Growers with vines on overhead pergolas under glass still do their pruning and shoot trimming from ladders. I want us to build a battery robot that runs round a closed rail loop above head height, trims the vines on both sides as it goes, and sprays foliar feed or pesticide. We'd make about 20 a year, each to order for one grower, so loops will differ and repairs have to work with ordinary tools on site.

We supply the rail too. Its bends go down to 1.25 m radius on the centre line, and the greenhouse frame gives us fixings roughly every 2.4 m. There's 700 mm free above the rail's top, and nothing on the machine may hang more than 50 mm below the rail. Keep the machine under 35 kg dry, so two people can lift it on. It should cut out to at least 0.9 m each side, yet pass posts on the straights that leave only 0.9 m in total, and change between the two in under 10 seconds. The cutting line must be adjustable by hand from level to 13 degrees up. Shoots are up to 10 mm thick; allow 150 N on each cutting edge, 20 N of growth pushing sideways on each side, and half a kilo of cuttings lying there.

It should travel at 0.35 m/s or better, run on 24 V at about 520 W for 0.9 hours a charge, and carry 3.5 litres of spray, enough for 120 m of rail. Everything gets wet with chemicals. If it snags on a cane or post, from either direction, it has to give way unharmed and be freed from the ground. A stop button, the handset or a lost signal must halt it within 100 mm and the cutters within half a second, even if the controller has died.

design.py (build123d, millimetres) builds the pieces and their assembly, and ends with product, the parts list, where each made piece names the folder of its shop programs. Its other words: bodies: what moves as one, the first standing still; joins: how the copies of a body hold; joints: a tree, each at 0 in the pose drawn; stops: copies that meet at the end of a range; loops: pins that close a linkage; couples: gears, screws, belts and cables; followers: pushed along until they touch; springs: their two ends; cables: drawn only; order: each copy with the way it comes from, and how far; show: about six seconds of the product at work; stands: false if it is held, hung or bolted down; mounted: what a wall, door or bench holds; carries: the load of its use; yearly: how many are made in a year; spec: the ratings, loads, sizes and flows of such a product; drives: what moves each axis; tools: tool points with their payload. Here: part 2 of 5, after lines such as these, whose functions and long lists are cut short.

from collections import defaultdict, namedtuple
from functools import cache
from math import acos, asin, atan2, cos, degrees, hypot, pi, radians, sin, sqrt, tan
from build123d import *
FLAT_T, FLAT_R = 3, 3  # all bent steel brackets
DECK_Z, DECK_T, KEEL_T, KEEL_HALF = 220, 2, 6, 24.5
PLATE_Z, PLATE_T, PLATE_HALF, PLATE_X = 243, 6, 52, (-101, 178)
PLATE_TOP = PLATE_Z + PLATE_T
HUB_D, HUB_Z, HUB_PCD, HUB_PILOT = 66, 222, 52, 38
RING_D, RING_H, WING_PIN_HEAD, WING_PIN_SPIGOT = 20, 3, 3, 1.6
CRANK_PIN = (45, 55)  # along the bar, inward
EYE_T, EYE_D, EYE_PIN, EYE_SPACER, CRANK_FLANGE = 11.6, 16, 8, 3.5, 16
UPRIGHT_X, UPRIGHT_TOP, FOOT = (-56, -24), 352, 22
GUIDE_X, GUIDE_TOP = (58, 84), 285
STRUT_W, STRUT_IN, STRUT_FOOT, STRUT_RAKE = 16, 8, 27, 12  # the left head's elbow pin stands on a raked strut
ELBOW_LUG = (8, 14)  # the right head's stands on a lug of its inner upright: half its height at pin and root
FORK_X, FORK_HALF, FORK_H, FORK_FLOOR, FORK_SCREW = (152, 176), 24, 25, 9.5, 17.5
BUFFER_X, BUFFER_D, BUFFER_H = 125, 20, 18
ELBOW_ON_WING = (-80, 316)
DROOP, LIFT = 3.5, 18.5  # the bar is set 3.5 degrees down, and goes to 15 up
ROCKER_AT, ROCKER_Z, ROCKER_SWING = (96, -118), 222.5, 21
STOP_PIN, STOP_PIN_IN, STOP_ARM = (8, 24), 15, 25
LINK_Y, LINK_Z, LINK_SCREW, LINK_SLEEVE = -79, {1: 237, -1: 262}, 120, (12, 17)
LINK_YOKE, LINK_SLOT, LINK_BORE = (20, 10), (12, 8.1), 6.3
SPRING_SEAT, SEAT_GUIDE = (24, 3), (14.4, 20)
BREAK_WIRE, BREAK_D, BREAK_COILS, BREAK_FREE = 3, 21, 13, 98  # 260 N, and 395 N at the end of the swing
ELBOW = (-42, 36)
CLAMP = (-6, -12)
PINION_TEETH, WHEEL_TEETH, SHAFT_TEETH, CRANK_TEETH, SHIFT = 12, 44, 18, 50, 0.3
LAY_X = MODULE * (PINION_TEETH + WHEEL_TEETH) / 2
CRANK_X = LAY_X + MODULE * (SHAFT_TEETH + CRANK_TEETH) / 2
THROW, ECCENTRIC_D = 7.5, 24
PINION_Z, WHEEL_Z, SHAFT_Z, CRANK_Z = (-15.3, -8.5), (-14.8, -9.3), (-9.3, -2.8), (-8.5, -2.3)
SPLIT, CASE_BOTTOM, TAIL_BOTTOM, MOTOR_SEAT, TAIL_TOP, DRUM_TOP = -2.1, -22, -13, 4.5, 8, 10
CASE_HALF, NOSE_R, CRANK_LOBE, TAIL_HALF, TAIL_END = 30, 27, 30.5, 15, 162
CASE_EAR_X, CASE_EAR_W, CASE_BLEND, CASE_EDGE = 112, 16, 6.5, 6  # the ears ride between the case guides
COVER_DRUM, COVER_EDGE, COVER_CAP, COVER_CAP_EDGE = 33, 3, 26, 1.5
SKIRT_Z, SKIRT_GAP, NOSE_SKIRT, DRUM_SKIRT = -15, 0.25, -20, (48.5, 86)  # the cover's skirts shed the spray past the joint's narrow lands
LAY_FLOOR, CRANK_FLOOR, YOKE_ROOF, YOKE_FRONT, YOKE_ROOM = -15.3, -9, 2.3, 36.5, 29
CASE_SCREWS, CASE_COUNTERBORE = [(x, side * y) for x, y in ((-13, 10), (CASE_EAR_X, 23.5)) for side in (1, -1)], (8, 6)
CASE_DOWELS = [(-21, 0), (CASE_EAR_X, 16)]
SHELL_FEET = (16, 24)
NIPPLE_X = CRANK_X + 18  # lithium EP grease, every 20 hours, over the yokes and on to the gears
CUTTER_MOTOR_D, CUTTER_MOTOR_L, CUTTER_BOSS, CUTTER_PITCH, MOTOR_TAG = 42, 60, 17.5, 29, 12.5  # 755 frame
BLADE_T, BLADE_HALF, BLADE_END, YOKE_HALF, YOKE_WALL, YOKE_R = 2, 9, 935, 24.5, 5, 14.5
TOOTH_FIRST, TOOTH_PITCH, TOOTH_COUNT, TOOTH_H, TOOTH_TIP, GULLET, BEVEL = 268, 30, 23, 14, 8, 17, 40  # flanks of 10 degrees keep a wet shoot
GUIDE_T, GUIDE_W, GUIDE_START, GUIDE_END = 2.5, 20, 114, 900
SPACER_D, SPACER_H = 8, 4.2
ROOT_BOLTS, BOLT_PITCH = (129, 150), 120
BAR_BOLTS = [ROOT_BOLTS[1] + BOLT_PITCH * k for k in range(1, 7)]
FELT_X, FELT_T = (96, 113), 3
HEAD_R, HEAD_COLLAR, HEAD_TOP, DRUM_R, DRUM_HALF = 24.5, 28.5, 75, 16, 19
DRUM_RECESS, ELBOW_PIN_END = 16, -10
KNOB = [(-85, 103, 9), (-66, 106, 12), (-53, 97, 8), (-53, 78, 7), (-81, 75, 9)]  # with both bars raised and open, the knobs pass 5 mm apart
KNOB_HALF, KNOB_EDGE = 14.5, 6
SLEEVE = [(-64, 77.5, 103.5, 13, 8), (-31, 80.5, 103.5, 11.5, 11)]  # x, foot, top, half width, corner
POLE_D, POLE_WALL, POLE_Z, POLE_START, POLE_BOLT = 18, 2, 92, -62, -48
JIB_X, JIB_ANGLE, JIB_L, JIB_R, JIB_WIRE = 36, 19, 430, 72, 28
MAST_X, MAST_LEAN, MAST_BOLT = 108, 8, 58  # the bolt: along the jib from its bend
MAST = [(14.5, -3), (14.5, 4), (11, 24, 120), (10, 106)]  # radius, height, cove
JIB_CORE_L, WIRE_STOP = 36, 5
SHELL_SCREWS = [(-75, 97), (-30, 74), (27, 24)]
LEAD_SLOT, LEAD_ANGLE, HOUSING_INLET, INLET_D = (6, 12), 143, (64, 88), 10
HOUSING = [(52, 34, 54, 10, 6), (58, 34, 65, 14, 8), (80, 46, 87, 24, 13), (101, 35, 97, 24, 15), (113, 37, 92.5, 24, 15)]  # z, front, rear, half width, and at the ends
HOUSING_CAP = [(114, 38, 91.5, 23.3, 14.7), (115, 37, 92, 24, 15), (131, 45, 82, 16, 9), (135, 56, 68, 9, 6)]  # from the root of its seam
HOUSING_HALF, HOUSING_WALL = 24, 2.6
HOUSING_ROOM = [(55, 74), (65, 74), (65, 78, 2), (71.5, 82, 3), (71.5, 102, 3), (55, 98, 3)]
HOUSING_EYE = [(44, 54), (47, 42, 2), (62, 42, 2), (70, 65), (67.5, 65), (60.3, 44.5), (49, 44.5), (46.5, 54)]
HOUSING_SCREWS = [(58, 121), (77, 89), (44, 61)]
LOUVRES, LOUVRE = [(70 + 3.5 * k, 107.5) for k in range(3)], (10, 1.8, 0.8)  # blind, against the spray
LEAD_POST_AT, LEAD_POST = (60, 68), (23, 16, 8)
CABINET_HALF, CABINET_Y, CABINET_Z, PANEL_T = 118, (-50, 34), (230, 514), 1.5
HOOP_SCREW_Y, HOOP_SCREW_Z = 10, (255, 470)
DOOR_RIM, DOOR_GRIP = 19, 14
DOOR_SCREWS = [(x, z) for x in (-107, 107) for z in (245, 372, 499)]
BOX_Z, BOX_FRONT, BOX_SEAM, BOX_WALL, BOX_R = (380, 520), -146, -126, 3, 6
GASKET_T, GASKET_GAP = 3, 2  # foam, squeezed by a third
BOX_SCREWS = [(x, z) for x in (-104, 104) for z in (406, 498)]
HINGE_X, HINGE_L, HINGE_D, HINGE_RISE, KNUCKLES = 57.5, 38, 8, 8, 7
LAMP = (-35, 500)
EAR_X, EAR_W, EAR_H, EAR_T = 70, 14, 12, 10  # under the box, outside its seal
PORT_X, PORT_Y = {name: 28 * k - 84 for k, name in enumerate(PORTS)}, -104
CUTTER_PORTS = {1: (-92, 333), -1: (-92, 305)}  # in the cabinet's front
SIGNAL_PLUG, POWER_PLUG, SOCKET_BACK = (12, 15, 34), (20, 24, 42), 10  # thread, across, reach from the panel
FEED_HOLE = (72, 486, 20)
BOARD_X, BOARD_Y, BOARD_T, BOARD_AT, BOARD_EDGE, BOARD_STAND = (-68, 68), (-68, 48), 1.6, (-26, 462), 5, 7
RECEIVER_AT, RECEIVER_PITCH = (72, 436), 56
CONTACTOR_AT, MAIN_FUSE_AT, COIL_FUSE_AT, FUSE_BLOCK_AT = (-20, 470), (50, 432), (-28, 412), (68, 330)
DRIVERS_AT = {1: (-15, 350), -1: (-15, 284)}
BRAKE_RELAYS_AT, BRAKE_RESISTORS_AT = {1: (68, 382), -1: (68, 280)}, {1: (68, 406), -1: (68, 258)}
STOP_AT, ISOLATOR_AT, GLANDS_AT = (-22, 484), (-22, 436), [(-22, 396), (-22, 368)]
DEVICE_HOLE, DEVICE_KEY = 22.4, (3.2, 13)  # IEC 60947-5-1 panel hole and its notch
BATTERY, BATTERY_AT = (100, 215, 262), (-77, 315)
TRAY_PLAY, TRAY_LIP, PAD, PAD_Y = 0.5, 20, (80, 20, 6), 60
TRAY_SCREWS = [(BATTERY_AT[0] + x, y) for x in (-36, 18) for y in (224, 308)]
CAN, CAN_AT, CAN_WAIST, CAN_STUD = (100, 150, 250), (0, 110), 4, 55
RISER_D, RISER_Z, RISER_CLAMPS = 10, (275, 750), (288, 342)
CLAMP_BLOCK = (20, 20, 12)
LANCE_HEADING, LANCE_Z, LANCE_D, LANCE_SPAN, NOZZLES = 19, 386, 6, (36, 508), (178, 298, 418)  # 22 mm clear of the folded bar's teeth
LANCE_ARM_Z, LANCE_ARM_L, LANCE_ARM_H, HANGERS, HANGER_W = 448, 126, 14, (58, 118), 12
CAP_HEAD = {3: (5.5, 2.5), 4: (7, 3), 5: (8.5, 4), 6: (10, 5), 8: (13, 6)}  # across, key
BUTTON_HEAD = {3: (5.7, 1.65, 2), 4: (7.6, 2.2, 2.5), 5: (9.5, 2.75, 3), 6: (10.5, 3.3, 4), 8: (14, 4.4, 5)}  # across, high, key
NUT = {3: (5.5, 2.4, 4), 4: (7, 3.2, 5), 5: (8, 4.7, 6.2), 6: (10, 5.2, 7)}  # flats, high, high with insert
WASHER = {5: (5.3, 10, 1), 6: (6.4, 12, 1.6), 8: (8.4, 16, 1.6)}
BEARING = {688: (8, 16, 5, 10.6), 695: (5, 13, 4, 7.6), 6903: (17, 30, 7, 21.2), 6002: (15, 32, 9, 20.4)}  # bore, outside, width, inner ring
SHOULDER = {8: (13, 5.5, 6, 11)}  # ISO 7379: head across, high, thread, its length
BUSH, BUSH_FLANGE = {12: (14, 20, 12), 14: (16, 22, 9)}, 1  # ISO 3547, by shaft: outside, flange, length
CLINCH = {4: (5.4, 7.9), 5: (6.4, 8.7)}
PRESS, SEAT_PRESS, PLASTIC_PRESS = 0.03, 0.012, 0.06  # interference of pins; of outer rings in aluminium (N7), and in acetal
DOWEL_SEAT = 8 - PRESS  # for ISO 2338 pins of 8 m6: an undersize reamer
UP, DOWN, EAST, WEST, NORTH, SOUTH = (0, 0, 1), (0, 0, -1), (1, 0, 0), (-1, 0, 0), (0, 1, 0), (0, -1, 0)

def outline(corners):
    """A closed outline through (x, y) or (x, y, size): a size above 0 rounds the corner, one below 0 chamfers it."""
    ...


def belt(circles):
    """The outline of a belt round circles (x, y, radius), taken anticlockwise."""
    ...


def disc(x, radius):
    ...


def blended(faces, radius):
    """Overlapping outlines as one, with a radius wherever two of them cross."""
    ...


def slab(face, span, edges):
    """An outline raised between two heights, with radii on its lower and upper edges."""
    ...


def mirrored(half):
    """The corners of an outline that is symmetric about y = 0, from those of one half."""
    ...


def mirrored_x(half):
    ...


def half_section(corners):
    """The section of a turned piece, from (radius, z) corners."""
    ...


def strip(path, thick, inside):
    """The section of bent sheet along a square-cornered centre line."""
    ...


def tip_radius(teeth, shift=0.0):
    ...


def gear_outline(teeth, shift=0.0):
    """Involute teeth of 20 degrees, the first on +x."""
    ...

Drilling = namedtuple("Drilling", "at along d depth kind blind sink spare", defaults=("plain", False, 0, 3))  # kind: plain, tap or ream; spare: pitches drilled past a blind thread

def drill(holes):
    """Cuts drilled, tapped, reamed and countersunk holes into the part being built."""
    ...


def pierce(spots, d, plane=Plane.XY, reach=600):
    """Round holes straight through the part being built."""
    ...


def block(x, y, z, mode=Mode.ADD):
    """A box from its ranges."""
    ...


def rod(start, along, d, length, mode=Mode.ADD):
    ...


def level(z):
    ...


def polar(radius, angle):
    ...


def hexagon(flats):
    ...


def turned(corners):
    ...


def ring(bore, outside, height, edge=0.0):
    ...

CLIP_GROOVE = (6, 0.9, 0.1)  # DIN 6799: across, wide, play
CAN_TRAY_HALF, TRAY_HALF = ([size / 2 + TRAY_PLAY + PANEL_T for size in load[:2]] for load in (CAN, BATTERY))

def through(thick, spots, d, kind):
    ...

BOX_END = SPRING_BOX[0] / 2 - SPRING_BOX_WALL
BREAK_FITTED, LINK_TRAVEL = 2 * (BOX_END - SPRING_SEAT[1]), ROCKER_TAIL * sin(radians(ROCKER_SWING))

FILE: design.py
def make_breakaway_spring():
    return ring(BREAK_D - 2 * BREAK_WIRE, BREAK_D, BREAK_FITTED)


def make_spring_seat():
    """Rests on the box's end wall until a sleeve of the link lifts it off."""
    (flange, thick), (guide, long), bore = SPRING_SEAT, SEAT_GUIDE, LINK_BORE / 2
    return turned([(bore, 0), (flange / 2, 0), (flange / 2, thick), (guide / 2, thick), (guide / 2, thick + long, -1), (bore, thick + long)])


def make_link_sleeve():
    d, long = LINK_SLEEVE
    return turned([(LINK_BORE / 2, 0), (d / 2, 0), (d / 2, long, -0.8), (LINK_BORE / 2, long)])


YOKE_SPAN = (BOX_END + LINK_SLEEVE[1] - ROCKER_AT[0], 10)
YOKE_THREAD = LINK_SCREW - 2 * (BOX_END + LINK_SLEEVE[1])
YOKE_LOCK = YOKE_SPAN[0] + YOKE_THREAD / 2
YOKE_HOLES = [Drilling((YOKE_SPAN[0], 0, 0), EAST, 6, YOKE_THREAD + 3, "tap", True), Drilling((YOKE_LOCK, LINK_YOKE[0] / 2, 0), SOUTH, 4, LINK_YOKE[0] / 2 - 2, "tap")]


def yoke_slot():
    with BuildSketch(mode=Mode.PRIVATE) as slot:
        SlotOverall(*LINK_SLOT, rotation=90)
    return slot.face()


def make_link_yoke():
    """From the slot for the rocker's pin, with the link along -x. The link's screw is turned until the play is gone, and a set screw locks it."""
    wide, thick = LINK_YOKE
    with BuildPart() as part:
        block(YOKE_SPAN, (-wide / 2, wide / 2), (-thick / 2, thick / 2))
        extrude(yoke_slot(), thick / 2, both=True, mode=Mode.SUBTRACT)
        drill(YOKE_HOLES)
    return part.part


# ---------------------------------------------------------------- Wings

WING_PIN_L = WING_PIN_SPIGOT + 2 * (RING_H + BEARING[6002][2])
WING_PIN_HOLE = [Drilling((0, 0, 0), UP, 8, 16, "tap", True)]
HUB_SCREWS = [polar(HUB_PCD / 2, 45 + 90 * k) for k in range(4)]
HUB_H = PLATE_Z - HUB_Z
HUB_HOLES = [*(Drilling((x, y, HUB_H), DOWN, 4, 12, "tap", True) for x, y in HUB_SCREWS), Drilling((0, -STOP_ARM, 0), UP, DOWEL_SEAT, STOP_PIN_IN, "ream", True)]


def make_wing_pin():
    """Drawn down by one screw from under the keel, so that a whole wing comes off with its cutter on."""
    r, top = BEARING[6002][0] / 2 - 0.005, WING_PIN_L + WING_PIN_HEAD
    with BuildPart() as part:
        revolve(half_section([(0, 0), (r, 0, -0.5), (r, WING_PIN_L), (RING_D / 2, WING_PIN_L), (RING_D / 2, top, -0.4), (0, top)]), Axis.Z)
        drill(WING_PIN_HOLE)
    return part.part


def make_hub_ring():
    return ring(BEARING[6002][0] + 0.1, RING_D, RING_H)


def make_wing_hub():
    seat, width = BEARING[6002][1] - SEAT_PRESS, BEARING[6002][2]
    low = DECK_Z + RING_H + width - HUB_Z
    with BuildPart() as part:
        revolve(half_section([(seat / 2, 0, -0.5), (HUB_D / 2, 0, -1), (HUB_D / 2, HUB_H, -0.5), (HUB_PILOT / 2, HUB_H), (HUB_PILOT / 2, HUB_H + 2, -0.4), (seat / 2, HUB_H + 2, -0.5),
                              (seat / 2, low + RING_H), (13.5, low + RING_H), (13.5, low), (seat / 2, low)]), Axis.Z)
        drill(HUB_HOLES)
        rod(HUB_HOLES[-1].at, UP, DOWEL_SEAT, STOP_PIN_IN + 1, Mode.SUBTRACT)  # the reamer runs on past the pin
    return part.part


FOOT_HOLE = CASE_HALF + 16
UPRIGHT_SCREWS = [(x, side * FOOT_HOLE) for x in (UPRIGHT_X[0] + 8, UPRIGHT_X[1] - 8) for side in (1, -1)]
GUIDE_SCREWS = [(sum(GUIDE_X) / 2 + step, side * FOOT_HOLE) for step in (-6, 6) for side in (1, -1)]
FORK_SCREWS = [(sum(FORK_X) / 2, side * FORK_SCREW) for side in (1, -1)]
STRUT_SCREWS = [(ELBOW_ON_WING[0] - STRUT_RAKE, -(STRUT_IN + STRUT_FOOT - 10))]
PLATE_HOLES = through(PLATE_T, HUB_SCREWS, 4.5, "plain") + through(PLATE_T, UPRIGHT_SCREWS + GUIDE_SCREWS + FORK_SCREWS + STRUT_SCREWS, 5.5, "plain") + through(PLATE_T, [CRANK_PIN], 5.1, "plain")


def make_wing_plate():
    """The right wing's way up, +y inward; turned over, it is the left."""
    (front, rear), half, (pin_x, pin_y) = PLATE_X, PLATE_HALF + 2, CRANK_PIN
    with BuildPart() as part:
        extrude(outline([(front, -38, 10), (front + 12, -half, 4), (112, -half, 20), (140, -26, 20), (rear, -26, 4), (rear, 26, 4), (108, 26, 15), (88, half, 8), (pin_x + 18, half, 6), (pin_x + 8, pin_y + 12, 8),
                         (pin_x - 8, pin_y + 12, 8), (pin_x - 18, half, 6), (-60, half, 8), (front, -5, 10)]), PLATE_T)
        extrude(outline([(x, y, 8) for x, y in ((36, -26), (100, -18), (100, 18), (36, 26))]), PLATE_T, mode=Mode.SUBTRACT)
        pierce([(0, 0)], HUB_PILOT + 0.3)
        pierce([(BUFFER_X, 0)], 6.6)
        drill(PLATE_HOLES)
    return part.part


CRANK_PIN_L = EYE_SPACER + EYE_T + 0.4


def make_crank_pin():
    """A bolt through it clamps its flange to the wing plate: that stays shut to 11 N m, and the stalled actuator gives 4.8."""
    r = EYE_PIN / 2 - 0.02
    return turned([(2.6, 0), (CRANK_FLANGE / 2, 0), (CRANK_FLANGE / 2, EYE_SPACER), (r, EYE_SPACER), (r, CRANK_PIN_L, -0.3), (2.6, CRANK_PIN_L)])


def angle_section(inside, foot, height, side=1):
    """An upright leg with its foot outward, seen along x."""
    y = side * (inside + FLAT_T / 2)
    return Plane.YZ * strip([(side * (inside + foot), FLAT_T / 2), (y, FLAT_T / 2), (y, height)], FLAT_T, FLAT_R)


CLAMP_ARM = hypot(CLAMP[0] - ELBOW[0], CLAMP[1] - ELBOW[1])
CLAMP_ANGLE = degrees(atan2(CLAMP[1] - ELBOW[1], CLAMP[0] - ELBOW[0])) - DROOP


def upright(side):
    (front, rear), top = UPRIGHT_X, UPRIGHT_TOP - PLATE_TOP
    with BuildPart() as part:
        extrude(Pos(front) * angle_section(CASE_HALF, FOOT + 2, top, side), rear - front)
        extrude(Plane.XZ * outline([(front, 0), (rear, 0), (rear, top, 4), (front, top, 4)]), 60, both=True, mode=Mode.INTERSECT)
        with BuildSketch(Plane.XZ):  # the head's setting slot, round the elbow pin
            with BuildLine():
                arc = CenterArc((ELBOW_ON_WING[0], ELBOW_ON_WING[1] - PLATE_TOP), CLAMP_ARM, CLAMP_ANGLE + 0.2, LIFT - 0.4)
            SlotArc(arc, 6.5)
        extrude(amount=40, both=True, mode=Mode.SUBTRACT)
        pierce([spot for spot in UPRIGHT_SCREWS if spot[1] * side > 0], 5.5)
    return part.part


def make_left_upright():
    return upright(1)


def make_right_upright():
    return upright(-1)


ELBOW_RISE = ELBOW_ON_WING[1] - PLATE_TOP


def make_elbow_upright():
    """The right wing's inner upright, with a lug behind the elbow drum."""
    (eye, root), x, front = ELBOW_LUG, ELBOW_ON_WING[0], UPRIGHT_X[0]
    with BuildPart() as part:
        add(upright(1))
        extrude(Plane.XZ.offset(-CASE_HALF) * Pos(0, ELBOW_RISE) * outline(mirrored([(x - eye, eye - 1, eye), (front, root)])), FLAT_T, dir=NORTH)
        pierce([(x, ELBOW_RISE)], 6.2, Plane.XZ)
    return part.part


def make_case_guide():
    half, top = (GUIDE_X[1] - GUIDE_X[0]) / 2, GUIDE_TOP - PLATE_TOP
    with BuildPart() as part:
        extrude(angle_section(CASE_HALF + 0.4, FOOT + 1.6, top), half, both=True)
        extrude(Plane.XZ * outline([(-half, 0), (half, 0), (half, top, 3), (-half, top, 3)]), 60, both=True, mode=Mode.INTERSECT)
        pierce([(x - sum(GUIDE_X) / 2, y) for x, y in GUIDE_SCREWS if y > 0], 5.5)
    return part.part


def make_elbow_strut():
    """From its foot's screw; its eye lies in the slot of the elbow drum."""
    half, knee = STRUT_W / 2, 4 * FLAT_T
    with BuildPart() as part:
        extrude(angle_section(STRUT_IN, STRUT_FOOT, ELBOW_RISE + STRUT_W), STRUT_RAKE + STRUT_W, both=True)
        with BuildSketch(Plane.XZ):
            add([belt([(0, knee, half), (STRUT_RAKE, ELBOW_RISE, half)]), outline(mirrored_x([(half, 0), (half, knee)]))])
        extrude(amount=60, both=True, mode=Mode.INTERSECT)
        pierce([(0, -y) for _, y in STRUT_SCREWS], 5.5)
        pierce([(STRUT_RAKE, ELBOW_RISE)], 8.2, Plane.XZ)
    return part.part


def make_bar_fork():
    """Takes the sideways thrust of cutting off the bar, and lets it lift."""
    half, gap = (FORK_X[1] - FORK_X[0]) / 2, GUIDE_W / 2 + 0.4
    with BuildPart() as part:
        extrude(Plane.YZ * outline(mirrored_x([(FORK_HALF, 0), (FORK_HALF, FORK_H, -1), (gap, FORK_H, -2), (gap, FORK_FLOOR)])), half, both=True)
        pierce([(0, y) for _, y in FORK_SCREWS], 5.5)
    return part.part


# ---------------------------------------------------------------- Cutter

def case_lobes():
    """Round the motor's pinion and the first wheel, with a pad for each clamp; and round the crank gear."""
    pad = CLAMP[0] - 2
    return [belt([(0, 0, NOSE_R), (pad, 5 - CASE_HALF, 5), (LAY_X, 0, CASE_HALF), (pad, CASE_HALF - 5, 5)]), disc(CRANK_X, CRANK_LOBE)]


def case_tail():
    """The neck that grips the bar, and its two ears."""
    r = CASE_EAR_W / 2
    return [outline(mirrored([(CRANK_X, TAIL_HALF), (TAIL_END, TAIL_HALF, 3)])), belt([(CASE_EAR_X, side * (CASE_HALF - r), r) for side in (1, -1)])]


def case_belly():
    return blended(case_lobes(), CASE_BLEND)


def case_outline():
    return blended(case_lobes() + case_tail(), CASE_BLEND)


def cover_crown():
    return blended([disc(CRANK_X, COVER_DRUM), *case_tail()], CASE_BLEND)


def cover_outline():
    return blended([belt([(0, 0, CASE_HALF), (LAY_X, 0, CASE_HALF)]), disc(CRANK_X, COVER_DRUM), *case_tail()], CASE_BLEND)


def guide_channel(front, past=0):
    return outline(mirrored([(front, GUIDE_W / 2 + 0.1, 3.5), (TAIL_END + past, GUIDE_W / 2 + 0.1)]))


def yoke_pocket():
    with BuildSketch(mode=Mode.PRIVATE) as pocket:
        add(disc(CRANK_X, YOKE_ROOM))
        split(bisect_by=Plane.YZ.offset(YOKE_FRONT))
        fillet(pocket.vertices().group_by(Axis.X)[0], CASE_BLEND)
    return pocket.face()


def bearing_seat(x, mouth, number, way):
    """A seat with a lead-in, and a relief under the inner ring."""
    _, outside, width, inner = BEARING[number]
    seat = outside - SEAT_PRESS
    depths = [(0, 0), (seat / 2 + 0.3, 0), (seat / 2, 0.3), (seat / 2, width), (inner / 2 + 1.2, width), (inner / 2 + 1.2, width + 0.5), (0, width + 0.5)]
    add(Pos(x) * Solid.revolve(half_section([(r, mouth + way * deep) for r, deep in depths]), 360, Axis.Z), mode=Mode.SUBTRACT)


GEAR_ROOMS = [(0, 18, LAY_FLOOR - 2), (LAY_X, 48, LAY_FLOOR), (CRANK_X, 54, CRANK_FLOOR)]
CUTTER_PILOT = CUTTER_BOSS + 0.05  # for the 755 motor's boss
GUIDE_FACE = SPACER_H / 2 + GUIDE_T
CASE_HOLES = [*(Drilling((x, y, SPLIT), DOWN, 4.5, SPLIT - CASE_BOTTOM - 3) for x, y in CASE_SCREWS[:2]),
              *(Drilling((x, y, SPLIT), DOWN, 4, SPLIT - TAIL_BOTTOM, "tap") for x, y in CASE_SCREWS[2:]),
              *(Drilling((x, 0, -GUIDE_FACE), DOWN, 5, -GUIDE_FACE - TAIL_BOTTOM, "tap") for x in ROOT_BOLTS),
              *(Drilling((x, y, SPLIT), DOWN, 4, 5, "ream", True) for x, y in CASE_DOWELS)]
CLAMP_HOLES = [Drilling((CLAMP[0], side * CASE_HALF, CLAMP[1]), (0, -side, 0), 6, 13.5, "tap", True) for side in (1, -1)]
COVER_HOLES = [*(Drilling((x, y, SPLIT), UP, 4, MOTOR_SEAT - SPLIT, "tap") for x, y in CASE_SCREWS[:2]),
               *(Drilling((x, y, SPLIT), UP, 4.5, TAIL_TOP - SPLIT) for x, y in CASE_SCREWS[2:]),
               *(Drilling((x, y, SPLIT), UP, 4.1, (MOTOR_SEAT if x < 0 else TAIL_TOP) - SPLIT) for x, y in CASE_DOWELS),
               *(Drilling((x, 0, GUIDE_FACE), UP, 5.5, TAIL_TOP - GUIDE_FACE) for x in ROOT_BOLTS),
               *(Drilling((0, side * CUTTER_PITCH / 2, SPLIT), UP, 4.5, MOTOR_SEAT - SPLIT, sink=9) for side in (1, -1)),
               *(Drilling((SHELL_FEET[0], side * SHELL_FEET[1], SPLIT), UP, 3, MOTOR_SEAT - SPLIT, "tap") for side in (1, -1)),
               Drilling((NIPPLE_X, 0, DRUM_TOP), DOWN, 6, DRUM_TOP - YOKE_ROOF, "tap"),
               Drilling((MAST_X, 0, GUIDE_FACE), UP, 5.5, TAIL_TOP - GUIDE_FACE, sink=11.2)]


def make_gear_case():
    with BuildPart() as part:
        add(slab(case_belly(), (CASE_BOTTOM, TAIL_BOTTOM), (CASE_EDGE, 0)))
        extrude(level(TAIL_BOTTOM) * case_outline(), SPLIT - TAIL_BOTTOM, dir=UP)
        for x, y in CASE_SCREWS[:2]:
            rod((x, y, CASE_BOTTOM), UP, *CASE_COUNTERBORE, Mode.SUBTRACT)
        for x, d, floor in GEAR_ROOMS:
            rod((x, 0, floor), UP, d, SPLIT - floor, Mode.SUBTRACT)
        extrude(level(-GUIDE_FACE) * guide_channel(FELT_X[0] - 3), GUIDE_T, mode=Mode.SUBTRACT)
        bearing_seat(LAY_X, LAY_FLOOR, 695, -1)
        bearing_seat(CRANK_X, CRANK_FLOOR, 688, -1)
        drill(CASE_HOLES + CLAMP_HOLES)
    return part.part


def make_gear_cover():
    with BuildPart() as part:
        extrude(level(SKIRT_Z) * cover_outline(), MOTOR_SEAT - SKIRT_Z, dir=UP)
        add(slab(cover_crown(), (MOTOR_SEAT, TAIL_TOP), (0, COVER_EDGE)))
        add(slab(disc(CRANK_X, COVER_CAP), (MOTOR_SEAT, DRUM_TOP), (0, COVER_CAP_EDGE)))
        for span in ((NOSE_SKIRT, DRUM_SKIRT[0]), (DRUM_SKIRT[1], TAIL_END)):
            block(span, (-COVER_DRUM, COVER_DRUM), (SKIRT_Z, SPLIT), Mode.SUBTRACT)
        for x, r in ((0, NOSE_R), (CRANK_X, CRANK_LOBE)):
            rod((x, 0, SKIRT_Z), UP, 2 * (r + SKIRT_GAP), SPLIT - SKIRT_Z, Mode.SUBTRACT)
        extrude(level(SPLIT) * yoke_pocket(), YOKE_ROOF - SPLIT, dir=UP, mode=Mode.SUBTRACT)
        extrude(level(SPLIT) * guide_channel(DRUM_SKIRT[1]), GUIDE_FACE - SPLIT, mode=Mode.SUBTRACT)
        bearing_seat(LAY_X, SPLIT, 695, 1)
        bearing_seat(CRANK_X, YOKE_ROOF, 688, 1)
        pierce([(0, 0)], CUTTER_PILOT)
        drill(COVER_HOLES)
    return part.part


# The first wheel grips its seat through a tolerance ring, which slips at 2.5 N m: a wire between the teeth puts 460 N, and 280 MPa, on a yoke
PINION_BORE, WHEEL_SEAT, WHEEL_BORE, CLUTCH_W = 5 - 0.02, 10, 11.5, 5


def gear_blank(radius, span, bore):
    low, high = span
    return [(bore / 2, low, -0.3), (radius, low), (radius, high), (bore / 2, high, -0.3)]


def spur_gear(teeth, shift, span, bore):
    with BuildPart() as part:
        revolve(half_section(gear_blank(tip_radius(teeth, shift) + 1, span, bore)), Axis.Z)
        extrude(level(span[0]) * gear_outline(teeth, shift), span[1] - span[0], mode=Mode.INTERSECT)
    return part.part


def make_motor_pinion():
    return spur_gear(PINION_TEETH, SHIFT, PINION_Z, PINION_BORE)


def make_first_wheel():
    return spur_gear(WHEEL_TEETH, -SHIFT, WHEEL_Z, WHEEL_BORE)


def shaft_section(tooth_radius):
    bore, _, width, inner = BEARING[695]
    r, shoulder, seat = bore / 2, inner / 2 - 0.1, (WHEEL_SEAT + PRESS) / 2
    return [(0, LAY_FLOOR - width), (r, LAY_FLOOR - width, -0.3), (r, LAY_FLOOR + 0.1), (shoulder, LAY_FLOOR + 0.1), (shoulder, WHEEL_Z[0]), (seat, WHEEL_Z[0], -0.3), (seat, SHAFT_Z[0]),
            (tooth_radius, SHAFT_Z[0]), (tooth_radius, SHAFT_Z[1]), (shoulder, SHAFT_Z[1]), (shoulder, SPLIT - 0.1), (r, SPLIT - 0.1), (r, SPLIT + width, -0.3), (0, SPLIT + width)]


def make_pinion_shaft():
    with BuildPart() as part:
        revolve(half_section(shaft_section(6)), Axis.Z)
        extrude(level(SHAFT_Z[0]) * gear_outline(SHAFT_TEETH), SHAFT_Z[1] - SHAFT_Z[0])
    return part.part


ECCENTRIC_Z = (0.6, 2)  # to each side of the shear plane; crank and yokes together float 0.4


def crank_section(tooth_radius, boss_radius):
    bore, _, width, inner = BEARING[688]
    r, shoulder = bore / 2, inner / 2 - 0.1
    boss = [(boss_radius, CRANK_Z[1]), (boss_radius, ECCENTRIC_Z[1])]
    return [(0, CRANK_FLOOR - width), (r, CRANK_FLOOR - width, -0.3), (r, CRANK_FLOOR + 0.1), (shoulder, CRANK_FLOOR + 0.1), (shoulder, CRANK_Z[0]), (tooth_radius, CRANK_Z[0]),
            (tooth_radius, CRANK_Z[1]), *boss, (4.4, ECCENTRIC_Z[1]), (4.4, YOKE_ROOF - 0.1), (r, YOKE_ROOF - 0.1), (r, YOKE_ROOF + width, -0.3), (0, YOKE_ROOF + width)]


def make_crank_gear():
    gap, top = ECCENTRIC_Z
    with BuildPart() as part:
        revolve(half_section(crank_section(10, 4.2)), Axis.Z)
        extrude(level(CRANK_Z[0]) * gear_outline(CRANK_TEETH), CRANK_Z[1] - CRANK_Z[0])
        rod((0, -THROW, CRANK_Z[1]), UP, ECCENTRIC_D, -gap - CRANK_Z[1])
        rod((0, THROW, gap), UP, ECCENTRIC_D, top - gap)
        with BuildSketch(level(-gap)):
            with Locations((0, THROW)):
                Circle(ECCENTRIC_D / 2)
            with Locations((0, -THROW)):
                Circle(ECCENTRIC_D / 2, mode=Mode.INTERSECT)
        extrude(amount=2 * gap)
    return part.part


GULLET_R = 4
# The two edges are staggered by half a pitch. With one blade turned over, the gullets line up at both ends of the stroke, and the teeth cross fully between.
TEETH = {1: [TOOTH_FIRST + TOOTH_PITCH * k for k in range(TOOTH_COUNT)], -1: [TOOTH_FIRST + TOOTH_PITCH * (k + 0.5) for k in range(TOOTH_COUNT - 1)]}
GULLETS = [(x + TOOTH_PITCH / 2, side) for side, row in TEETH.items() for x in row[:-1]]


def gullet_outline(grow=0.0):
    """The gap between two teeth on the +y side, about x = 0, wider all round by grow."""
    slope = ((TOOTH_PITCH - TOOTH_TIP) - GULLET) / 2 / TOOTH_H
    half = lambda y: GULLET / 2 + slope * (y - BLADE_HALF) + grow * hypot(1, slope)
    root, out = BLADE_HALF - grow, BLADE_HALF + TOOTH_H + 0.5
    return outline(mirrored_x([(half(root), root, GULLET_R + grow), (half(out), out)]))

def make_blade():
    """Sheared face on z = 0, bevels up; the same blade, turned over, is the lower one."""
    yoke, tip, foot = ECCENTRIC_D / 2 + YOKE_WALL, BLADE_HALF + TOOTH_H, (TOOTH_PITCH - GULLET) / 2
    with BuildPart() as part:
        edges = {side: [(CRANK_X - yoke, side * YOKE_HALF, YOKE_R), (CRANK_X + yoke - 3.5, side * YOKE_HALF, YOKE_R), (CRANK_X + yoke + 1, side * BLADE_HALF, 4), (row[0] - foot, side * BLADE_HALF, 2),
                        (row[0] - TOOTH_TIP / 2, side * tip), (row[-1] + TOOTH_TIP / 2, side * tip)] for side, row in TEETH.items()}
        extrude(outline([*edges[1], (BLADE_END, BLADE_HALF, 3), (BLADE_END, -BLADE_HALF, 3), (TEETH[-1][-1] + foot, -BLADE_HALF, 2), *edges[-1][::-1]]), BLADE_T)
        with BuildSketch():
            with Locations((CRANK_X, 0)):
                RectangleRounded(ECCENTRIC_D + 0.2, ECCENTRIC_D + 2 * THROW + 1, 10)
            with Locations((sum(ROOT_BOLTS) / 2, 0)):
                SlotCenterToCenter(ROOT_BOLTS[1] - ROOT_BOLTS[0] + 2 * THROW + 1, SPACER_D + 0.3)
            with Locations(*((x, 0) for x in BAR_BOLTS)):
                SlotCenterToCenter(2 * THROW + 1, SPACER_D + 0.3)
        extrude(amount=BLADE_T, mode=Mode.SUBTRACT)
        gap = Solid.make_loft([gullet_outline().outer_wire(), Pos(0, 0, BLADE_T) * gullet_outline(BLADE_T / tan(radians(BEVEL))).outer_wire()], ruled=True)
        add([Pos(x) * Rot(0, 0, 90 - 90 * side) * gap for x, side in GULLETS], mode=Mode.SUBTRACT)
    return part.part


def make_guide_plate():
    with BuildPart() as part:
        extrude(outline(mirrored([(GUIDE_START, GUIDE_W / 2, 2), (GUIDE_END, GUIDE_W / 2, 8)])), GUIDE_T)
        pierce([(x, 0) for x in (*ROOT_BOLTS, *BAR_BOLTS)], 5.3)
    return part.part


def make_blade_spacer():
    return ring(5.2, SPACER_D, SPACER_H)


def make_felt_wiper():  # squeezed 0.4 by the blade
    with BuildPart() as part:
        extrude(outline(mirrored([(FELT_X[0], GUIDE_W / 2, 2), (FELT_X[1], GUIDE_W / 2, 2)])), FELT_T)
    return part.part


JIB_WAY = Vector(cos(radians(JIB_ANGLE)), 0, sin(radians(JIB_ANGLE)))
JIB_UP = Vector(-JIB_WAY.Z, 0, JIB_WAY.X)


def on_jib(along, above=0):
    return Vector(JIB_X, 0, POLE_Z) + JIB_WAY * along + JIB_UP * above


def jib_rod(d, start=POLE_START, length=JIB_L):
    """A round bar along the jib's centre line."""
    with BuildLine() as path:
        FilletPolyline((start, 0, POLE_Z), on_jib(0), on_jib(length), radius=JIB_R)
    return Solid.sweep(Face(Wire.make_circle(d / 2, Plane((start, 0, POLE_Z), z_dir=EAST))), path.wire())


STAY_HOLE = JIB_L - 14
JIB_HOLES = [Drilling((POLE_BOLT, POLE_D / 2, POLE_Z), SOUTH, 4.5, POLE_D),
             Drilling(tuple(on_jib(JIB_WIRE, -POLE_D / 2)), tuple(JIB_UP), 6, POLE_D / 2),
             Drilling(tuple(on_jib(MAST_BOLT, POLE_D / 2)), tuple(-JIB_UP), 5.5, POLE_D),
             Drilling(tuple(on_jib(STAY_HOLE, -POLE_D / 2)), tuple(JIB_UP), 3, POLE_D / 2)]
JIB_CORE_D = POLE_D - 2 * POLE_WALL - 0.2
JIB_CORE_SECTION = [(0, 0), (JIB_CORE_D / 2, 0, -0.8), (JIB_CORE_D / 2, JIB_CORE_L, -0.8), (0, JIB_CORE_L)]
JIB_CORE_HOLE = [Drilling((JIB_CORE_D / 2, 0, JIB_CORE_L / 2), WEST, 5.5, JIB_CORE_D)]


def make_jib():
    with BuildPart() as part:
        add(jib_rod(POLE_D))
        add(jib_rod(POLE_D - 2 * POLE_WALL), mode=Mode.SUBTRACT)
        drill(JIB_HOLES)
    return part.part


def make_jib_core():
    """Fills the tube where the mast's screw clamps it."""
    with BuildPart() as part:
        revolve(half_section(JIB_CORE_SECTION), Axis.Z)
        drill(JIB_CORE_HOLE)
    return part.part


MAST_FOOT = Pos(MAST_X, 0, TAIL_TOP) * Rot(0, -MAST_LEAN, 0)
MAST_HORNS = 4  # under the jib's centre line
MAST_SOLE, MAST_SADDLE = (Plane(MAST_FOOT.inverse() * place) for place in (Pos(MAST_X, 0, TAIL_TOP), Pos(on_jib(MAST_BOLT)) * Rot(0, -JIB_ANGLE, 0)))
MAST_SECTION = [(0, MAST[0][1]), *MAST, (0, MAST[-1][1])]
MAST_HOLES = [Drilling((0, 0, 0), tuple(MAST_SOLE.z_dir), 5, 14, "tap", True), Drilling(tuple(MAST_SADDLE.offset(-POLE_D / 2).origin), tuple(-MAST_SADDLE.z_dir), 5, 9, "tap", True)]


def make_mast():
    """Along its own axis; its sole is cut askew, so that it leans toward the head."""
    with BuildPart() as part:
        revolve(half_section(MAST_SECTION), Axis.Z)
        split(bisect_by=MAST_SOLE)
        split(bisect_by=MAST_SADDLE.offset(-MAST_HORNS), keep=Keep.BOTTOM)
        rod(MAST_SADDLE.origin - MAST_SADDLE.x_dir * 30, MAST_SADDLE.x_dir, POLE_D, 60, Mode.SUBTRACT)
        drill(MAST_HOLES)
    return part.part


def shell_screws(spots, side, grip, pilot):
    """Counterbored holes in the left half, pilot holes for 2.9 mm tapping screws in the right."""
    for x, z in spots:
        if side > 0:
            rod((x, 0, z), NORTH, 3.3, grip, Mode.SUBTRACT)
            rod((x, grip, z), NORTH, 6.4, 30, Mode.SUBTRACT)
        else:
            rod((x, 0, z), SOUTH, 2.3, pilot, Mode.SUBTRACT)


SHELL_GRIP, POLE_SEAT, NUT_SEAT, SHELL_FOOT_T, LEAD_Z = 5, 12, 11, 4, MOTOR_SEAT + CUTTER_MOTOR_L + 4


@cache
def head_body():
    """The green head: motor barrel, elbow drum, spine, pole sleeve and knob."""
    seat, r, (elbow_x, elbow_z) = MOTOR_SEAT, HEAD_R, ELBOW
    with BuildPart() as part:
        revolve(half_section([(0, seat), (HEAD_COLLAR, seat), (HEAD_COLLAR, seat + 3.5, 3), (r, seat + 3.5), (r, 12), (r + 1, 13), (r + 1, 22), (r, 24), (r, 46), (r - 0.8, 48), (r - 0.8, HEAD_TOP, 7),
                              (0, HEAD_TOP)]), Axis.Z)
        add(Plane.XZ * slab(outline([(-17, 24, 4), (-38, 28, 4), (-35, 72, 10), (-46, 88, 4), (-33, 88, 4), (-17, 68, 12)]), (-10, 10), (3, 3)))
        drum = [(DRUM_R, DRUM_HALF, 3), (DRUM_R, -5), (DRUM_R - 1, -6), (DRUM_R - 1, -DRUM_HALF, 3)]
        add(Plane((elbow_x, 0, elbow_z), EAST, NORTH) * Solid.revolve(half_section([(0, DRUM_HALF), *drum, (0, -DRUM_HALF)]), 360, Axis.Z))
        add(Plane.XZ * slab(outline(KNOB), (-KNOB_HALF, KNOB_HALF), (KNOB_EDGE, KNOB_EDGE)))
        loft([Plane.YZ.offset(x) * outline(mirrored_x([(half, low, corner), (half, high, corner)])) for x, low, high, half, corner in SLEEVE], ruled=True)
        extrude(Plane.XZ * outline([(-53, 44), (-45, 44), (-50, 82), (-59, 82)]), 5, both=True)  # web from the drum to the sleeve
        extrude(Plane.XZ * outline([(20, 17), (31, 19, 3), (31, 29, 3), (20, 31)]), 10, both=True)  # rear screw boss
        for side in (1, -1):
            rod((SHELL_FEET[0], side * SHELL_FEET[1], seat), UP, 11, SHELL_FOOT_T)
        revolve(half_section([(0, seat), (21.2, seat), (21.2, 14), (22, 15), (22, 42), (21.2, 43), (21.2, HEAD_TOP - 2.5, 5), (0, HEAD_TOP - 2.5)]), Axis.Z, mode=Mode.SUBTRACT)
        rod((POLE_START - 0.3, 0, POLE_Z), EAST, POLE_D + 0.3, 60, Mode.SUBTRACT)
        pierce([ELBOW], 8.3, Plane.XZ)
        rod((elbow_x, ELBOW_PIN_END + 0.2, elbow_z), SOUTH, DRUM_RECESS, DRUM_HALF, Mode.SUBTRACT)
        swing = [(elbow_x + x, elbow_z + z, STRUT_W / 2 + 1) for x, z in ((0, 0), polar(20, -120), polar(20, -85))]
        extrude(Plane.XZ.offset(0.5 - STRUT_IN) * belt(swing), FLAT_T + 1, dir=NORTH, mode=Mode.SUBTRACT)  # the strut's slot
        pierce([(POLE_BOLT, POLE_Z)], 4.5, Plane.XZ)
        rod((0, 0, LEAD_Z), (*polar(1, -LEAD_ANGLE), 0), 6, 30, Mode.SUBTRACT)  # ways in for the plus leads
        with BuildSketch(level(LEAD_Z)):
            with Locations(LEAD_SLOT):
                SlotOverall(13, 9)
        extrude(amount=HEAD_TOP - LEAD_Z, mode=Mode.SUBTRACT)
        extrude(Plane.XZ * outline([(x, z, 2) for x, z in ((-17, 46), (-4, 46), (-4, 62), (-17, 62))]), 30, both=True, mode=Mode.SUBTRACT)  # air in, at the brushes
        with BuildSketch(Plane.XZ):  # air out, at the fan
            with Locations((0, 34)), GridLocations(5.5, 0, 4, 1):
                SlotOverall(13, 2.6, rotation=90)
        extrude(amount=30, both=True, mode=Mode.SUBTRACT)
        rod((POLE_BOLT, POLE_SEAT, POLE_Z), NORTH, 8.4, 5, Mode.SUBTRACT)
        extrude(Plane((POLE_BOLT, -NUT_SEAT, POLE_Z), EAST, SOUTH) * hexagon(NUT[4][0] + 0.4), 5, mode=Mode.SUBTRACT)
        for side in (1, -1):
            rod((SHELL_FEET[0], side * SHELL_FEET[1], seat + SHELL_FOOT_T), UP, 6.6, 20, Mode.SUBTRACT)
        pierce([(SHELL_FEET[0], side * SHELL_FEET[1]) for side in (1, -1)], 3.4, level(seat), 2 * SHELL_FOOT_T)
        extrude(Plane.XZ * outline([(-60, 61), (-42, 58), (-15, 65), (-15, 71), (-42, 65), (-60, 68)]), 2.5, both=True, mode=Mode.SUBTRACT)  # ways for the motor's return lead, through spine and knob
        extrude(Plane.XZ * outline([(-78, 70), (-66, 70), (-66, 84), (-60, 84), (-60, 92), (-72, 92), (-78, 86)]), 2.5, both=True, mode=Mode.SUBTRACT)
    return part.part


def head_shell(side):
    with BuildPart() as part:
        add(head_body())
        split(bisect_by=Plane((0, 0, 0), z_dir=(0, side, 0)))
        shell_screws(SHELL_SCREWS, side, SHELL_GRIP, 9)
    return part.part


def make_left_head_shell():
    return head_shell(1)


def make_right_head_shell():
    return head_shell(-1)


def facets(rows, side, wall=0.0):
    """One half of a body with flat facets through eight-sided sections; with wall, of the room inside it."""
    sections = []
    for z, front, rear, half, land in rows:
        front, rear, half, land = front + 1.4 * wall, rear - 1.4 * wall, half - wall, land - 0.4 * wall
        corners = [(front, 0), (front, land), (front + half - land, half), (rear - half + land, half), (rear, land), (rear, 0)]
        sections.append([Vector(x, side * y, z) for x, y in corners])
    panels = [[low[k - 1], low[k], high[k], high[k - 1]] for low, high in zip(sections, sections[1:]) for k in range(6)]
    return Solid(Shell([Face(Wire.make_polygon(panel)) for panel in (sections[0], *panels, sections[-1])])).clean()


HOUSING_GRIP = 8


def housing_half(side):
    """A faceted cap over the jib's bend, and a grip that tapers down and forward to an eye."""
    half, (x, z), (long, wide, high) = HOUSING_HALF, LEAD_POST_AT, LEAD_POST
    with BuildPart() as part:
        add(facets(HOUSING + HOUSING_CAP, side))
        neck = Plane((22, 0, POLE_Z), z_dir=EAST) * Solid.revolve(half_section([(0, 0), (11, 0, -0.5), (12.5, 28), (0, 28)]), 360, Axis.Z)
        add(neck.split(Plane((0, 0, 0), z_dir=(0, side, 0))))
        extrude(Plane.XZ * outline([(26, 90), (29, 77, 2), (40, 77, 3), (50, 67), (50, 90)]), 6, dir=(0, side, 0))  # chin
        extrude(Plane.XZ * outline(HOUSING_EYE), 2, dir=(0, side, 0))
        with BuildPart(mode=Mode.SUBTRACT):
            extrude(Plane.XZ * outline(HOUSING_ROOM), half, both=True)
            add(facets(HOUSING[1:], side, HOUSING_WALL), mode=Mode.INTERSECT)
        add(jib_rod(POLE_D + 0.3, 10, 80), mode=Mode.SUBTRACT)
        add(MAST_FOOT * Solid.make_cylinder(MAST[-1][0] + 0.8, MAST[-1][1]), mode=Mode.SUBTRACT)
        rod(on_jib(MAST_BOLT), JIB_UP, 11, POLE_D / 2 + 12, Mode.SUBTRACT)  # the mast's screw
        block((x - long / 2 - 0.2, x + long / 2 + 0.2), (-wide / 2 - 0.1, wide / 2 + 0.1), (z - 0.1, z + high + 0.2), Mode.SUBTRACT)
        with BuildSketch(Plane.XZ.offset(-side * half)):
            with Locations(*LOUVRES):
                SlotOverall(*LOUVRE[:2], rotation=105)
        extrude(amount=LOUVRE[2], both=True, mode=Mode.SUBTRACT)
        shell_screws(HOUSING_SCREWS, side, HOUSING_GRIP, 10)
        rod((HOUSING_INLET[0], side * (half - 6), HOUSING_INLET[1]), (0, side, 0), INLET_D, 20, Mode.SUBTRACT)  # the cable's strain relief on the inner side, a blanking plug on the outer
    return part.part


def make_left_housing():
    return housing_half(1)


def make_right_housing():
    return housing_half(-1)


# ---------------------------------------------------------------- Cabinet and box

CABINET_IN, FRONT_WALL = CABINET_HALF - PANEL_T, CABINET_Y[0] + PANEL_T
FRAME_Y = CABINET_Y[1] - GASKET_GAP  # the door seats on the cabinet's edges, and so sets the gasket's squeeze
CONTACTOR_PITCH, MAIN_FUSE_PITCH, COIL_FUSE_PITCH, FUSE_BLOCK_PITCH, DRIVER_PITCH, RELAY_PITCH, RESISTOR_PITCH = 64, 68, 48, 56, 84, 44, 36
UNIT_STUDS = [(x + side * pitch / 2, z) for (x, z), pitch in ((CONTACTOR_AT, CONTACTOR_PITCH), (MAIN_FUSE_AT, MAIN_FUSE_PITCH), (COIL_FUSE_AT, COIL_FUSE_PITCH),
                                                              *((spot, DRIVER_PITCH) for spot in DRIVERS_AT.values()), *((spot, RELAY_PITCH) for spot in BRAKE_RELAYS_AT.values()),
                                                              *((spot, RESISTOR_PITCH) for spot in BRAKE_RESISTORS_AT.values())) for side in (1, -1)]
UNIT_STUDS += [(FUSE_BLOCK_AT[0], FUSE_BLOCK_AT[1] + side * FUSE_BLOCK_PITCH / 2) for side in (1, -1)]


def make_cabinet():
    """Front and sides; roof, floor and rear frame are welded in, all round."""
    (front, rear), (low, high), t = CABINET_Y, CABINET_Z, PANEL_T
    x, y, left = CABINET_HALF - t / 2, front + t / 2, Plane.YZ.offset(-CABINET_HALF)
    with BuildPart() as part:
        extrude(level(low) * strip([(-x, rear), (-x, y), (x, y), (x, rear)], t, t), high - low)
        pierce([(HOOP_SCREW_Y, z) for z in HOOP_SCREW_Z], CLINCH[4][0], Plane.YZ)
        pierce(GLANDS_AT, 12.4, left, 10)
        pierce([STOP_AT, ISOLATOR_AT], DEVICE_HOLE, left, 10)
        for y, z in (STOP_AT, ISOLATOR_AT):
            block((-CABINET_HALF, -CABINET_IN), (y - DEVICE_KEY[0] / 2, y + DEVICE_KEY[0] / 2), (z - DEVICE_KEY[1], z), Mode.SUBTRACT)
        pierce(BOX_SCREWS, CLINCH[5][0], Plane.XZ)
        pierce(UNIT_STUDS, 4, Plane.XZ)
        pierce(CUTTER_PORTS.values(), POWER_PLUG[0] + 0.4, Plane.XZ)
        pierce([FEED_HOLE[:2]], FEED_HOLE[2], Plane.XZ)
    return part.part


def make_cabinet_end():
    with BuildPart() as part:
        extrude(outline(mirrored_x([(CABINET_IN, FRONT_WALL, PANEL_T), (CABINET_IN, CABINET_Y[1])])), PANEL_T)
    return part.part


def door_ring(inset, thick, hole):
    """A flat ring round the door's opening, inset from the cabinet's walls; y is the height."""
    edge = lambda step, r: outline(mirrored_x([(CABINET_IN - step, CABINET_Z[0] + PANEL_T + step, r), (CABINET_IN - step, CABINET_Z[1] - PANEL_T - step, r)]))
    with BuildPart() as part:
        extrude(edge(inset, 2 * inset), thick)
        extrude(edge(DOOR_RIM - inset, 6), thick, mode=Mode.SUBTRACT)
        pierce(DOOR_SCREWS, hole)
    return part.part


def make_cabinet_frame():
    return door_ring(0, PANEL_T, CLINCH[4][0])


def make_door_gasket():
    return door_ring(1.5, GASKET_T, 4.5)


def make_cabinet_door():
    """Its two flanges stiffen it, and are its grips."""
    t, rear = PANEL_T, CABINET_Y[1]
    y, low, high = rear + t / 2, CABINET_Z[0] - 1.5 * t, CABINET_Z[1] + 1.5 * t
    with BuildPart() as part:
        extrude(Plane.YZ * strip([(rear + DOOR_GRIP, low), (y, low), (y, high), (rear + DOOR_GRIP, high)], t, t), CABINET_HALF, both=True)
        pierce(DOOR_SCREWS, 4.5, Plane.XZ)
    return part.part


def tray(half_x, half_y, holes, d, drain):
    """Folded on four sides, with open corners and a hole in its floor."""
    t = PANEL_T
    trough = lambda half: strip(mirrored_x([(half - t / 2, TRAY_LIP), (half - t / 2, t / 2)]), t, t)
    with BuildPart() as part:
        extrude(Plane.XZ * trough(half_x), half_y - 2 * t, both=True)
        extrude(Plane.YZ * trough(half_y), half_x - 2 * t, both=True)
        pierce(holes, d)
        pierce([drain[:2]], drain[2])
    return part.part


def make_battery_tray():
    return tray(*TRAY_HALF, [(x - BATTERY_AT[0], y - BATTERY_AT[1]) for x, y in TRAY_SCREWS], 5.5, (0, -PAD_Y / 2, 30))


def make_can_tray():
    return tray(*CAN_TRAY_HALF, [(0, side * CAN_STUD) for side in (1, -1)], 4, (0, 0, 76))


def make_battery_pad():
    with BuildPart() as part:
        with BuildSketch():
            RectangleRounded(*PAD[:2], 3)
        extrude(amount=PAD[2])
    return part.part


def box_outline(y, inset=0):
    (low, high), half = BOX_Z, CABINET_HALF - inset
    return Plane.XZ.offset(-y) * outline([(x, z, max(BOX_R - inset, 1)) for x, z in ((-half, low + inset), (half, low + inset), (half, high - inset), (-half, high - inset))])


HINGE_Y, HINGE_Z = BOX_SEAM - GASKET_GAP / 2, BOX_Z[1] + HINGE_RISE
BOX_BACK = CABINET_Y[0] - BOX_WALL
BOARD_HOLES = [(x, y) for x in (BOARD_X[0] + BOARD_EDGE, BOARD_X[1] - BOARD_EDGE) for y in (BOARD_Y[0] + BOARD_EDGE, BOARD_Y[1] - BOARD_EDGE)] + [(-17, -52)]
BOARD_SCREWS = [(BOARD_AT[0] + x, BOARD_AT[1] + y) for x, y in BOARD_HOLES]
RECEIVER_SCREWS = [(RECEIVER_AT[0], RECEIVER_AT[1] + side * RECEIVER_PITCH / 2) for side in (1, -1)]


EAR_SCREWS = [(side * EAR_X, BOX_Z[0] - EAR_H / 2) for side in (1, -1)]


def knuckles(which, toward):
    """Of the knuckles on each hinge, those that belong to the box (toward +y) or to its lid."""
    step, r = HINGE_L / KNUCKLES, HINGE_D / 2
    leaf = outline([(HINGE_Y, HINGE_Z - r + 1), (HINGE_Y + toward * 1.5, BOX_Z[1] - 1), (HINGE_Y + toward * (HINGE_RISE + 7), BOX_Z[1] - 1), (HINGE_Y + toward * 2.4, HINGE_Z + 3.1)])
    for x in (centre - HINGE_L / 2 + k * step + 0.2 for centre in (HINGE_X, -HINGE_X) for k in which):
        rod((x, HINGE_Y, HINGE_Z), EAST, HINGE_D, step - 0.4)
        extrude(Plane.YZ.offset(x) * leaf, step - 0.4)
    pierce([(HINGE_Y, HINGE_Z)], 3.1 if toward > 0 else 3.3, Plane.YZ)


def make_control_box():
    depth = CABINET_Y[0] - BOX_SEAM
    with BuildPart() as part:
        extrude(box_outline(CABINET_Y[0]), depth)
        extrude(box_outline(BOX_BACK, BOX_WALL), depth, mode=Mode.SUBTRACT)
        knuckles(range(0, KNUCKLES, 2), 1)
        for x, z in BOARD_SCREWS + RECEIVER_SCREWS:
            rod((x, BOX_BACK, z), SOUTH, 9, BOARD_STAND)
            rod((x, BOX_BACK, z), SOUTH, 4, BOARD_STAND, Mode.SUBTRACT)
        pierce(BOX_SCREWS, 5.5, Plane.XZ)
        pierce([FEED_HOLE[:2]], FEED_HOLE[2], Plane.XZ)
        for name, x in PORT_X.items():
            pierce([(x, PORT_Y)], (POWER_PLUG if name == "travel" else SIGNAL_PLUG)[0] + 0.4, level(BOX_Z[0]), 10)
        for x, z in EAR_SCREWS:
            block((x - EAR_W / 2, x + EAR_W / 2), (BOX_SEAM, BOX_SEAM + EAR_T), (BOX_Z[0] - EAR_H, BOX_Z[0]))
            rod((x, BOX_SEAM, z), NORTH, 5, EAR_T, Mode.SUBTRACT)
    return part.part


LID_BACK = BOX_SEAM - GASKET_GAP


def make_box_lid():
    depth, bevel = LID_BACK - BOX_FRONT, 12
    plan = lambda inset: level(BOX_Z[0]) * outline(mirrored_x([(CABINET_HALF + 1 - inset, LID_BACK + 20), (CABINET_HALF + 1 - inset, BOX_FRONT + inset, -(bevel - 0.6 * inset))]))
    with BuildPart() as part:
        extrude(box_outline(LID_BACK), depth)
        extrude(plan(0), BOX_Z[1] - BOX_Z[0], mode=Mode.INTERSECT)
        with BuildPart(mode=Mode.SUBTRACT):
            extrude(box_outline(LID_BACK, BOX_WALL), depth)
            extrude(plan(BOX_WALL), BOX_Z[1] - BOX_Z[0], mode=Mode.INTERSECT)
        knuckles(range(1, KNUCKLES, 2), -1)
        for x, z in EAR_SCREWS:  # the ears seat on the box's, and so set the gasket's squeeze
            block((x - EAR_W / 2, x + EAR_W / 2), (BOX_SEAM - EAR_T, BOX_SEAM), (BOX_Z[0] - EAR_H, BOX_Z[0]))
            rod((x, BOX_SEAM, z), SOUTH, 4.5, EAR_T, Mode.SUBTRACT)
        pierce([LAMP], 5.2, Plane.XZ)
    return part.part


def make_box_gasket():
    with BuildPart() as part:
        extrude(Plane.XZ.offset(0).to_local_coords(box_outline(0)), GASKET_T)
        extrude(Plane.XZ.offset(0).to_local_coords(box_outline(0, BOX_WALL)), GASKET_T, mode=Mode.SUBTRACT)
    return part.part


def make_control_board():
    with BuildPart() as part:
        extrude(outline([(BOARD_X[i], BOARD_Y[j], 3) for i, j in ((0, 0), (1, 0), (1, 1), (0, 1))]), BOARD_T)
        pierce(BOARD_HOLES, 3.2)
    return part.part


# ---------------------------------------------------------------- Spray circuit

CLAMP_DRILLING = [Drilling((0, 0, CLAMP_BLOCK[2] / 2), DOWN, RISER_D + 0.2, CLAMP_BLOCK[2]), Drilling((CLAMP_BLOCK[0] / 2, 0, 0), WEST, 4, CLAMP_BLOCK[0] / 2, "tap")]


def make_riser_clamp():
    with BuildPart() as part:
        Box(*CLAMP_BLOCK)
        drill(CLAMP_DRILLING)
    return part.part


def make_riser():
    return ring(RISER_D - 2, RISER_D, RISER_Z[1] - RISER_Z[0])


def make_lance_arm():
    with BuildPart() as part:
        extrude(outline(mirrored([(RISER_D / 2, LANCE_ARM_H / 2), (LANCE_ARM_L, LANCE_ARM_H / 2, 2)])), FLAT_T)
    return part.part


def make_lance_hanger():
    half, top = HANGER_W / 2, LANCE_ARM_Z - LANCE_ARM_H / 2 - LANCE_Z
    with BuildPart() as part:
        extrude(outline(mirrored_x([(half, -half - 1, half - 0.5), (half, half, 4), (2.5, half + 8, 4), (2.5, top)])), FLAT_T)
        pierce([(0, 0)], LANCE_D + 0.2)
    return part.part


LANCE_HOLES = [Drilling((0, -LANCE_D / 2, along - LANCE_SPAN[0]), NORTH, 2, LANCE_D / 2) for along in NOZZLES]
SEAT, SEAT_DROP, END_SOCKET, END_L = (10, 12, 10), 7.5, 12, 18  # a nozzle's seat: wide, high, long; its face under the lance's axis
ORIFICE = 0.6  # four hollow cones pass 0.58 l/min at 3 bar, so the can lasts 150 m; the pump's bypass returns the rest of its 1.2
SEAT_HOLES = [Drilling((0, 0, 0), UP, LANCE_D + 0.1, SEAT[2]), Drilling((0, -SEAT_DROP, SEAT[2] / 2), NORTH, 4, SEAT_DROP - 2, "tap")]
SOCKET_R = LANCE_D / 2 + 0.05
END_SECTION = [(SOCKET_R, 0), (5, 0, -1), (5, 8), (6, 9), (6, END_L, -2), (0, END_L), (0, END_SOCKET + SOCKET_R * tan(radians(31))), (SOCKET_R, END_SOCKET)]
END_HOLE = [Drilling((0, 0, END_L), DOWN, 4, END_L - END_SOCKET, "tap")]


def make_lance():
    with BuildPart() as part:
        add(ring(LANCE_D - 2, LANCE_D, LANCE_SPAN[1] - LANCE_SPAN[0]))
        drill(LANCE_HOLES)
    return part.part


def make_nozzle_seat():
    w, h, length = SEAT
    with BuildPart() as part:
        block((-w / 2, w / 2), (-SEAT_DROP, h - SEAT_DROP), (0, length))
        drill(SEAT_HOLES)
    return part.part


def make_end_seat():
    with BuildPart() as part:
        revolve(half_section(END_SECTION), Axis.Z)
        drill(END_HOLE)
    return part.part


# ---------------------------------------------------------------- Standard parts

def screw(d, length, head, key, top):
    with BuildPart() as part:
        revolve(half_section([(0, -length), (d / 2, -length, -min(0.12 * d, 0.6)), *head, (0, top)]), Axis.Z)
        extrude(level(top) * hexagon(key), -0.45 * d, mode=Mode.SUBTRACT)
    return part.part


def make_cap_screw(d, length):
    across, key = CAP_HEAD[d]
    return screw(d, length, [(d / 2, 0), (across / 2, 0), (across / 2, d, -0.1 * d)], key, d)


def make_button_screw(d, length):
    across, high, key = BUTTON_HEAD[d]
    return screw(d, length, [(d / 2, 0), (across / 2, 0), (across / 2, 0.15 * high), (0.45 * across, 0.4 * high), (0.22 * across, high)], 0.8 * key, high)


def make_sunk_screw(d, length):
    return screw(d, length, [(d / 2, -0.62 * d), (1.12 * d, 0)], 0.6 * d, 0)


def make_shoulder_screw(d, length):
    """ISO 7379, from the face of its shoulder."""
    across, high, thread, long = SHOULDER[d]
    return screw(thread, long, [(thread / 2, 0), (d / 2 - 0.02, 0), (d / 2 - 0.02, length), (across / 2, length), (across / 2, length + high, -0.5)], d / 2, length + high)


def make_set_screw(d, length):
    return screw(d, length, [(d / 2, 0)], d / 2, 0)


def make_tapping_screw(length):
    return turned([(0, -length), (0.3, -length), (1.45, 2.3 - length), (1.45, 0), (2.75, 0), (2.75, 1.4), (1.8, 2.4), (0, 2.4)])


def nut(d, flats, high, collar=0):
    with BuildPart() as part:
        extrude(hexagon(flats), high)
        if collar:
            revolve(half_section([(0, high), (0.47 * flats, high), (0.4 * flats, collar), (0, collar)]), Axis.Z)
        pierce([(0, 0)], d)
    return part.part


def make_lock_nut(d):
    return nut(d, *NUT[d])


EYE_Z = 13.5


def make_eye_nut():
    with BuildPart() as part:
        add(ring(5, 10, 8, 0.4))
        with Locations(Plane.XZ.shift_origin((0, 0, EYE_Z))):
            Torus(5.5, 1.5)
        rod((0, 0, 0), UP, 5, 7.5, Mode.SUBTRACT)
    return part.part


def make_washer(d):
    return ring(*WASHER[d])


def make_inner_ring(number):
    bore, _, width, inner = BEARING[number]
    return turned([(bore / 2, 0, -0.2), (inner / 2, 0), (inner / 2, width), (bore / 2, width, -0.2)])


def make_outer_ring(number):
    _, outside, width, inner = BEARING[number]
    return turned([(inner / 2 + 0.05, 0), (outside / 2, 0, -0.3), (outside / 2, width, -0.3), (inner / 2 + 0.05, width)])


def make_clip():
    with BuildPart() as part:
        add(ring(CLIP_GROOVE[0], 12, 0.7))
        block((0, 7), (-2.6, 2.6), (0, 0.7), Mode.SUBTRACT)
    return part.part


def make_dowel(d, length):
    return turned([(0, 0), (d / 2, 0, -0.1 * d), (d / 2, length, -0.1 * d), (0, length)])


def make_bush(d):
    """From under its flange, which lies on +z; its bore as it is once pressed in."""
    outside, flange, long = BUSH[d]
    r, seat, end = d / 2 + 0.025, outside / 2 + 0.02, BUSH_FLANGE - long
    return turned([(r, end), (seat, end, -0.4), (seat, 0), (flange / 2, 0), (flange / 2, BUSH_FLANGE), (r, BUSH_FLANGE, -0.3)])
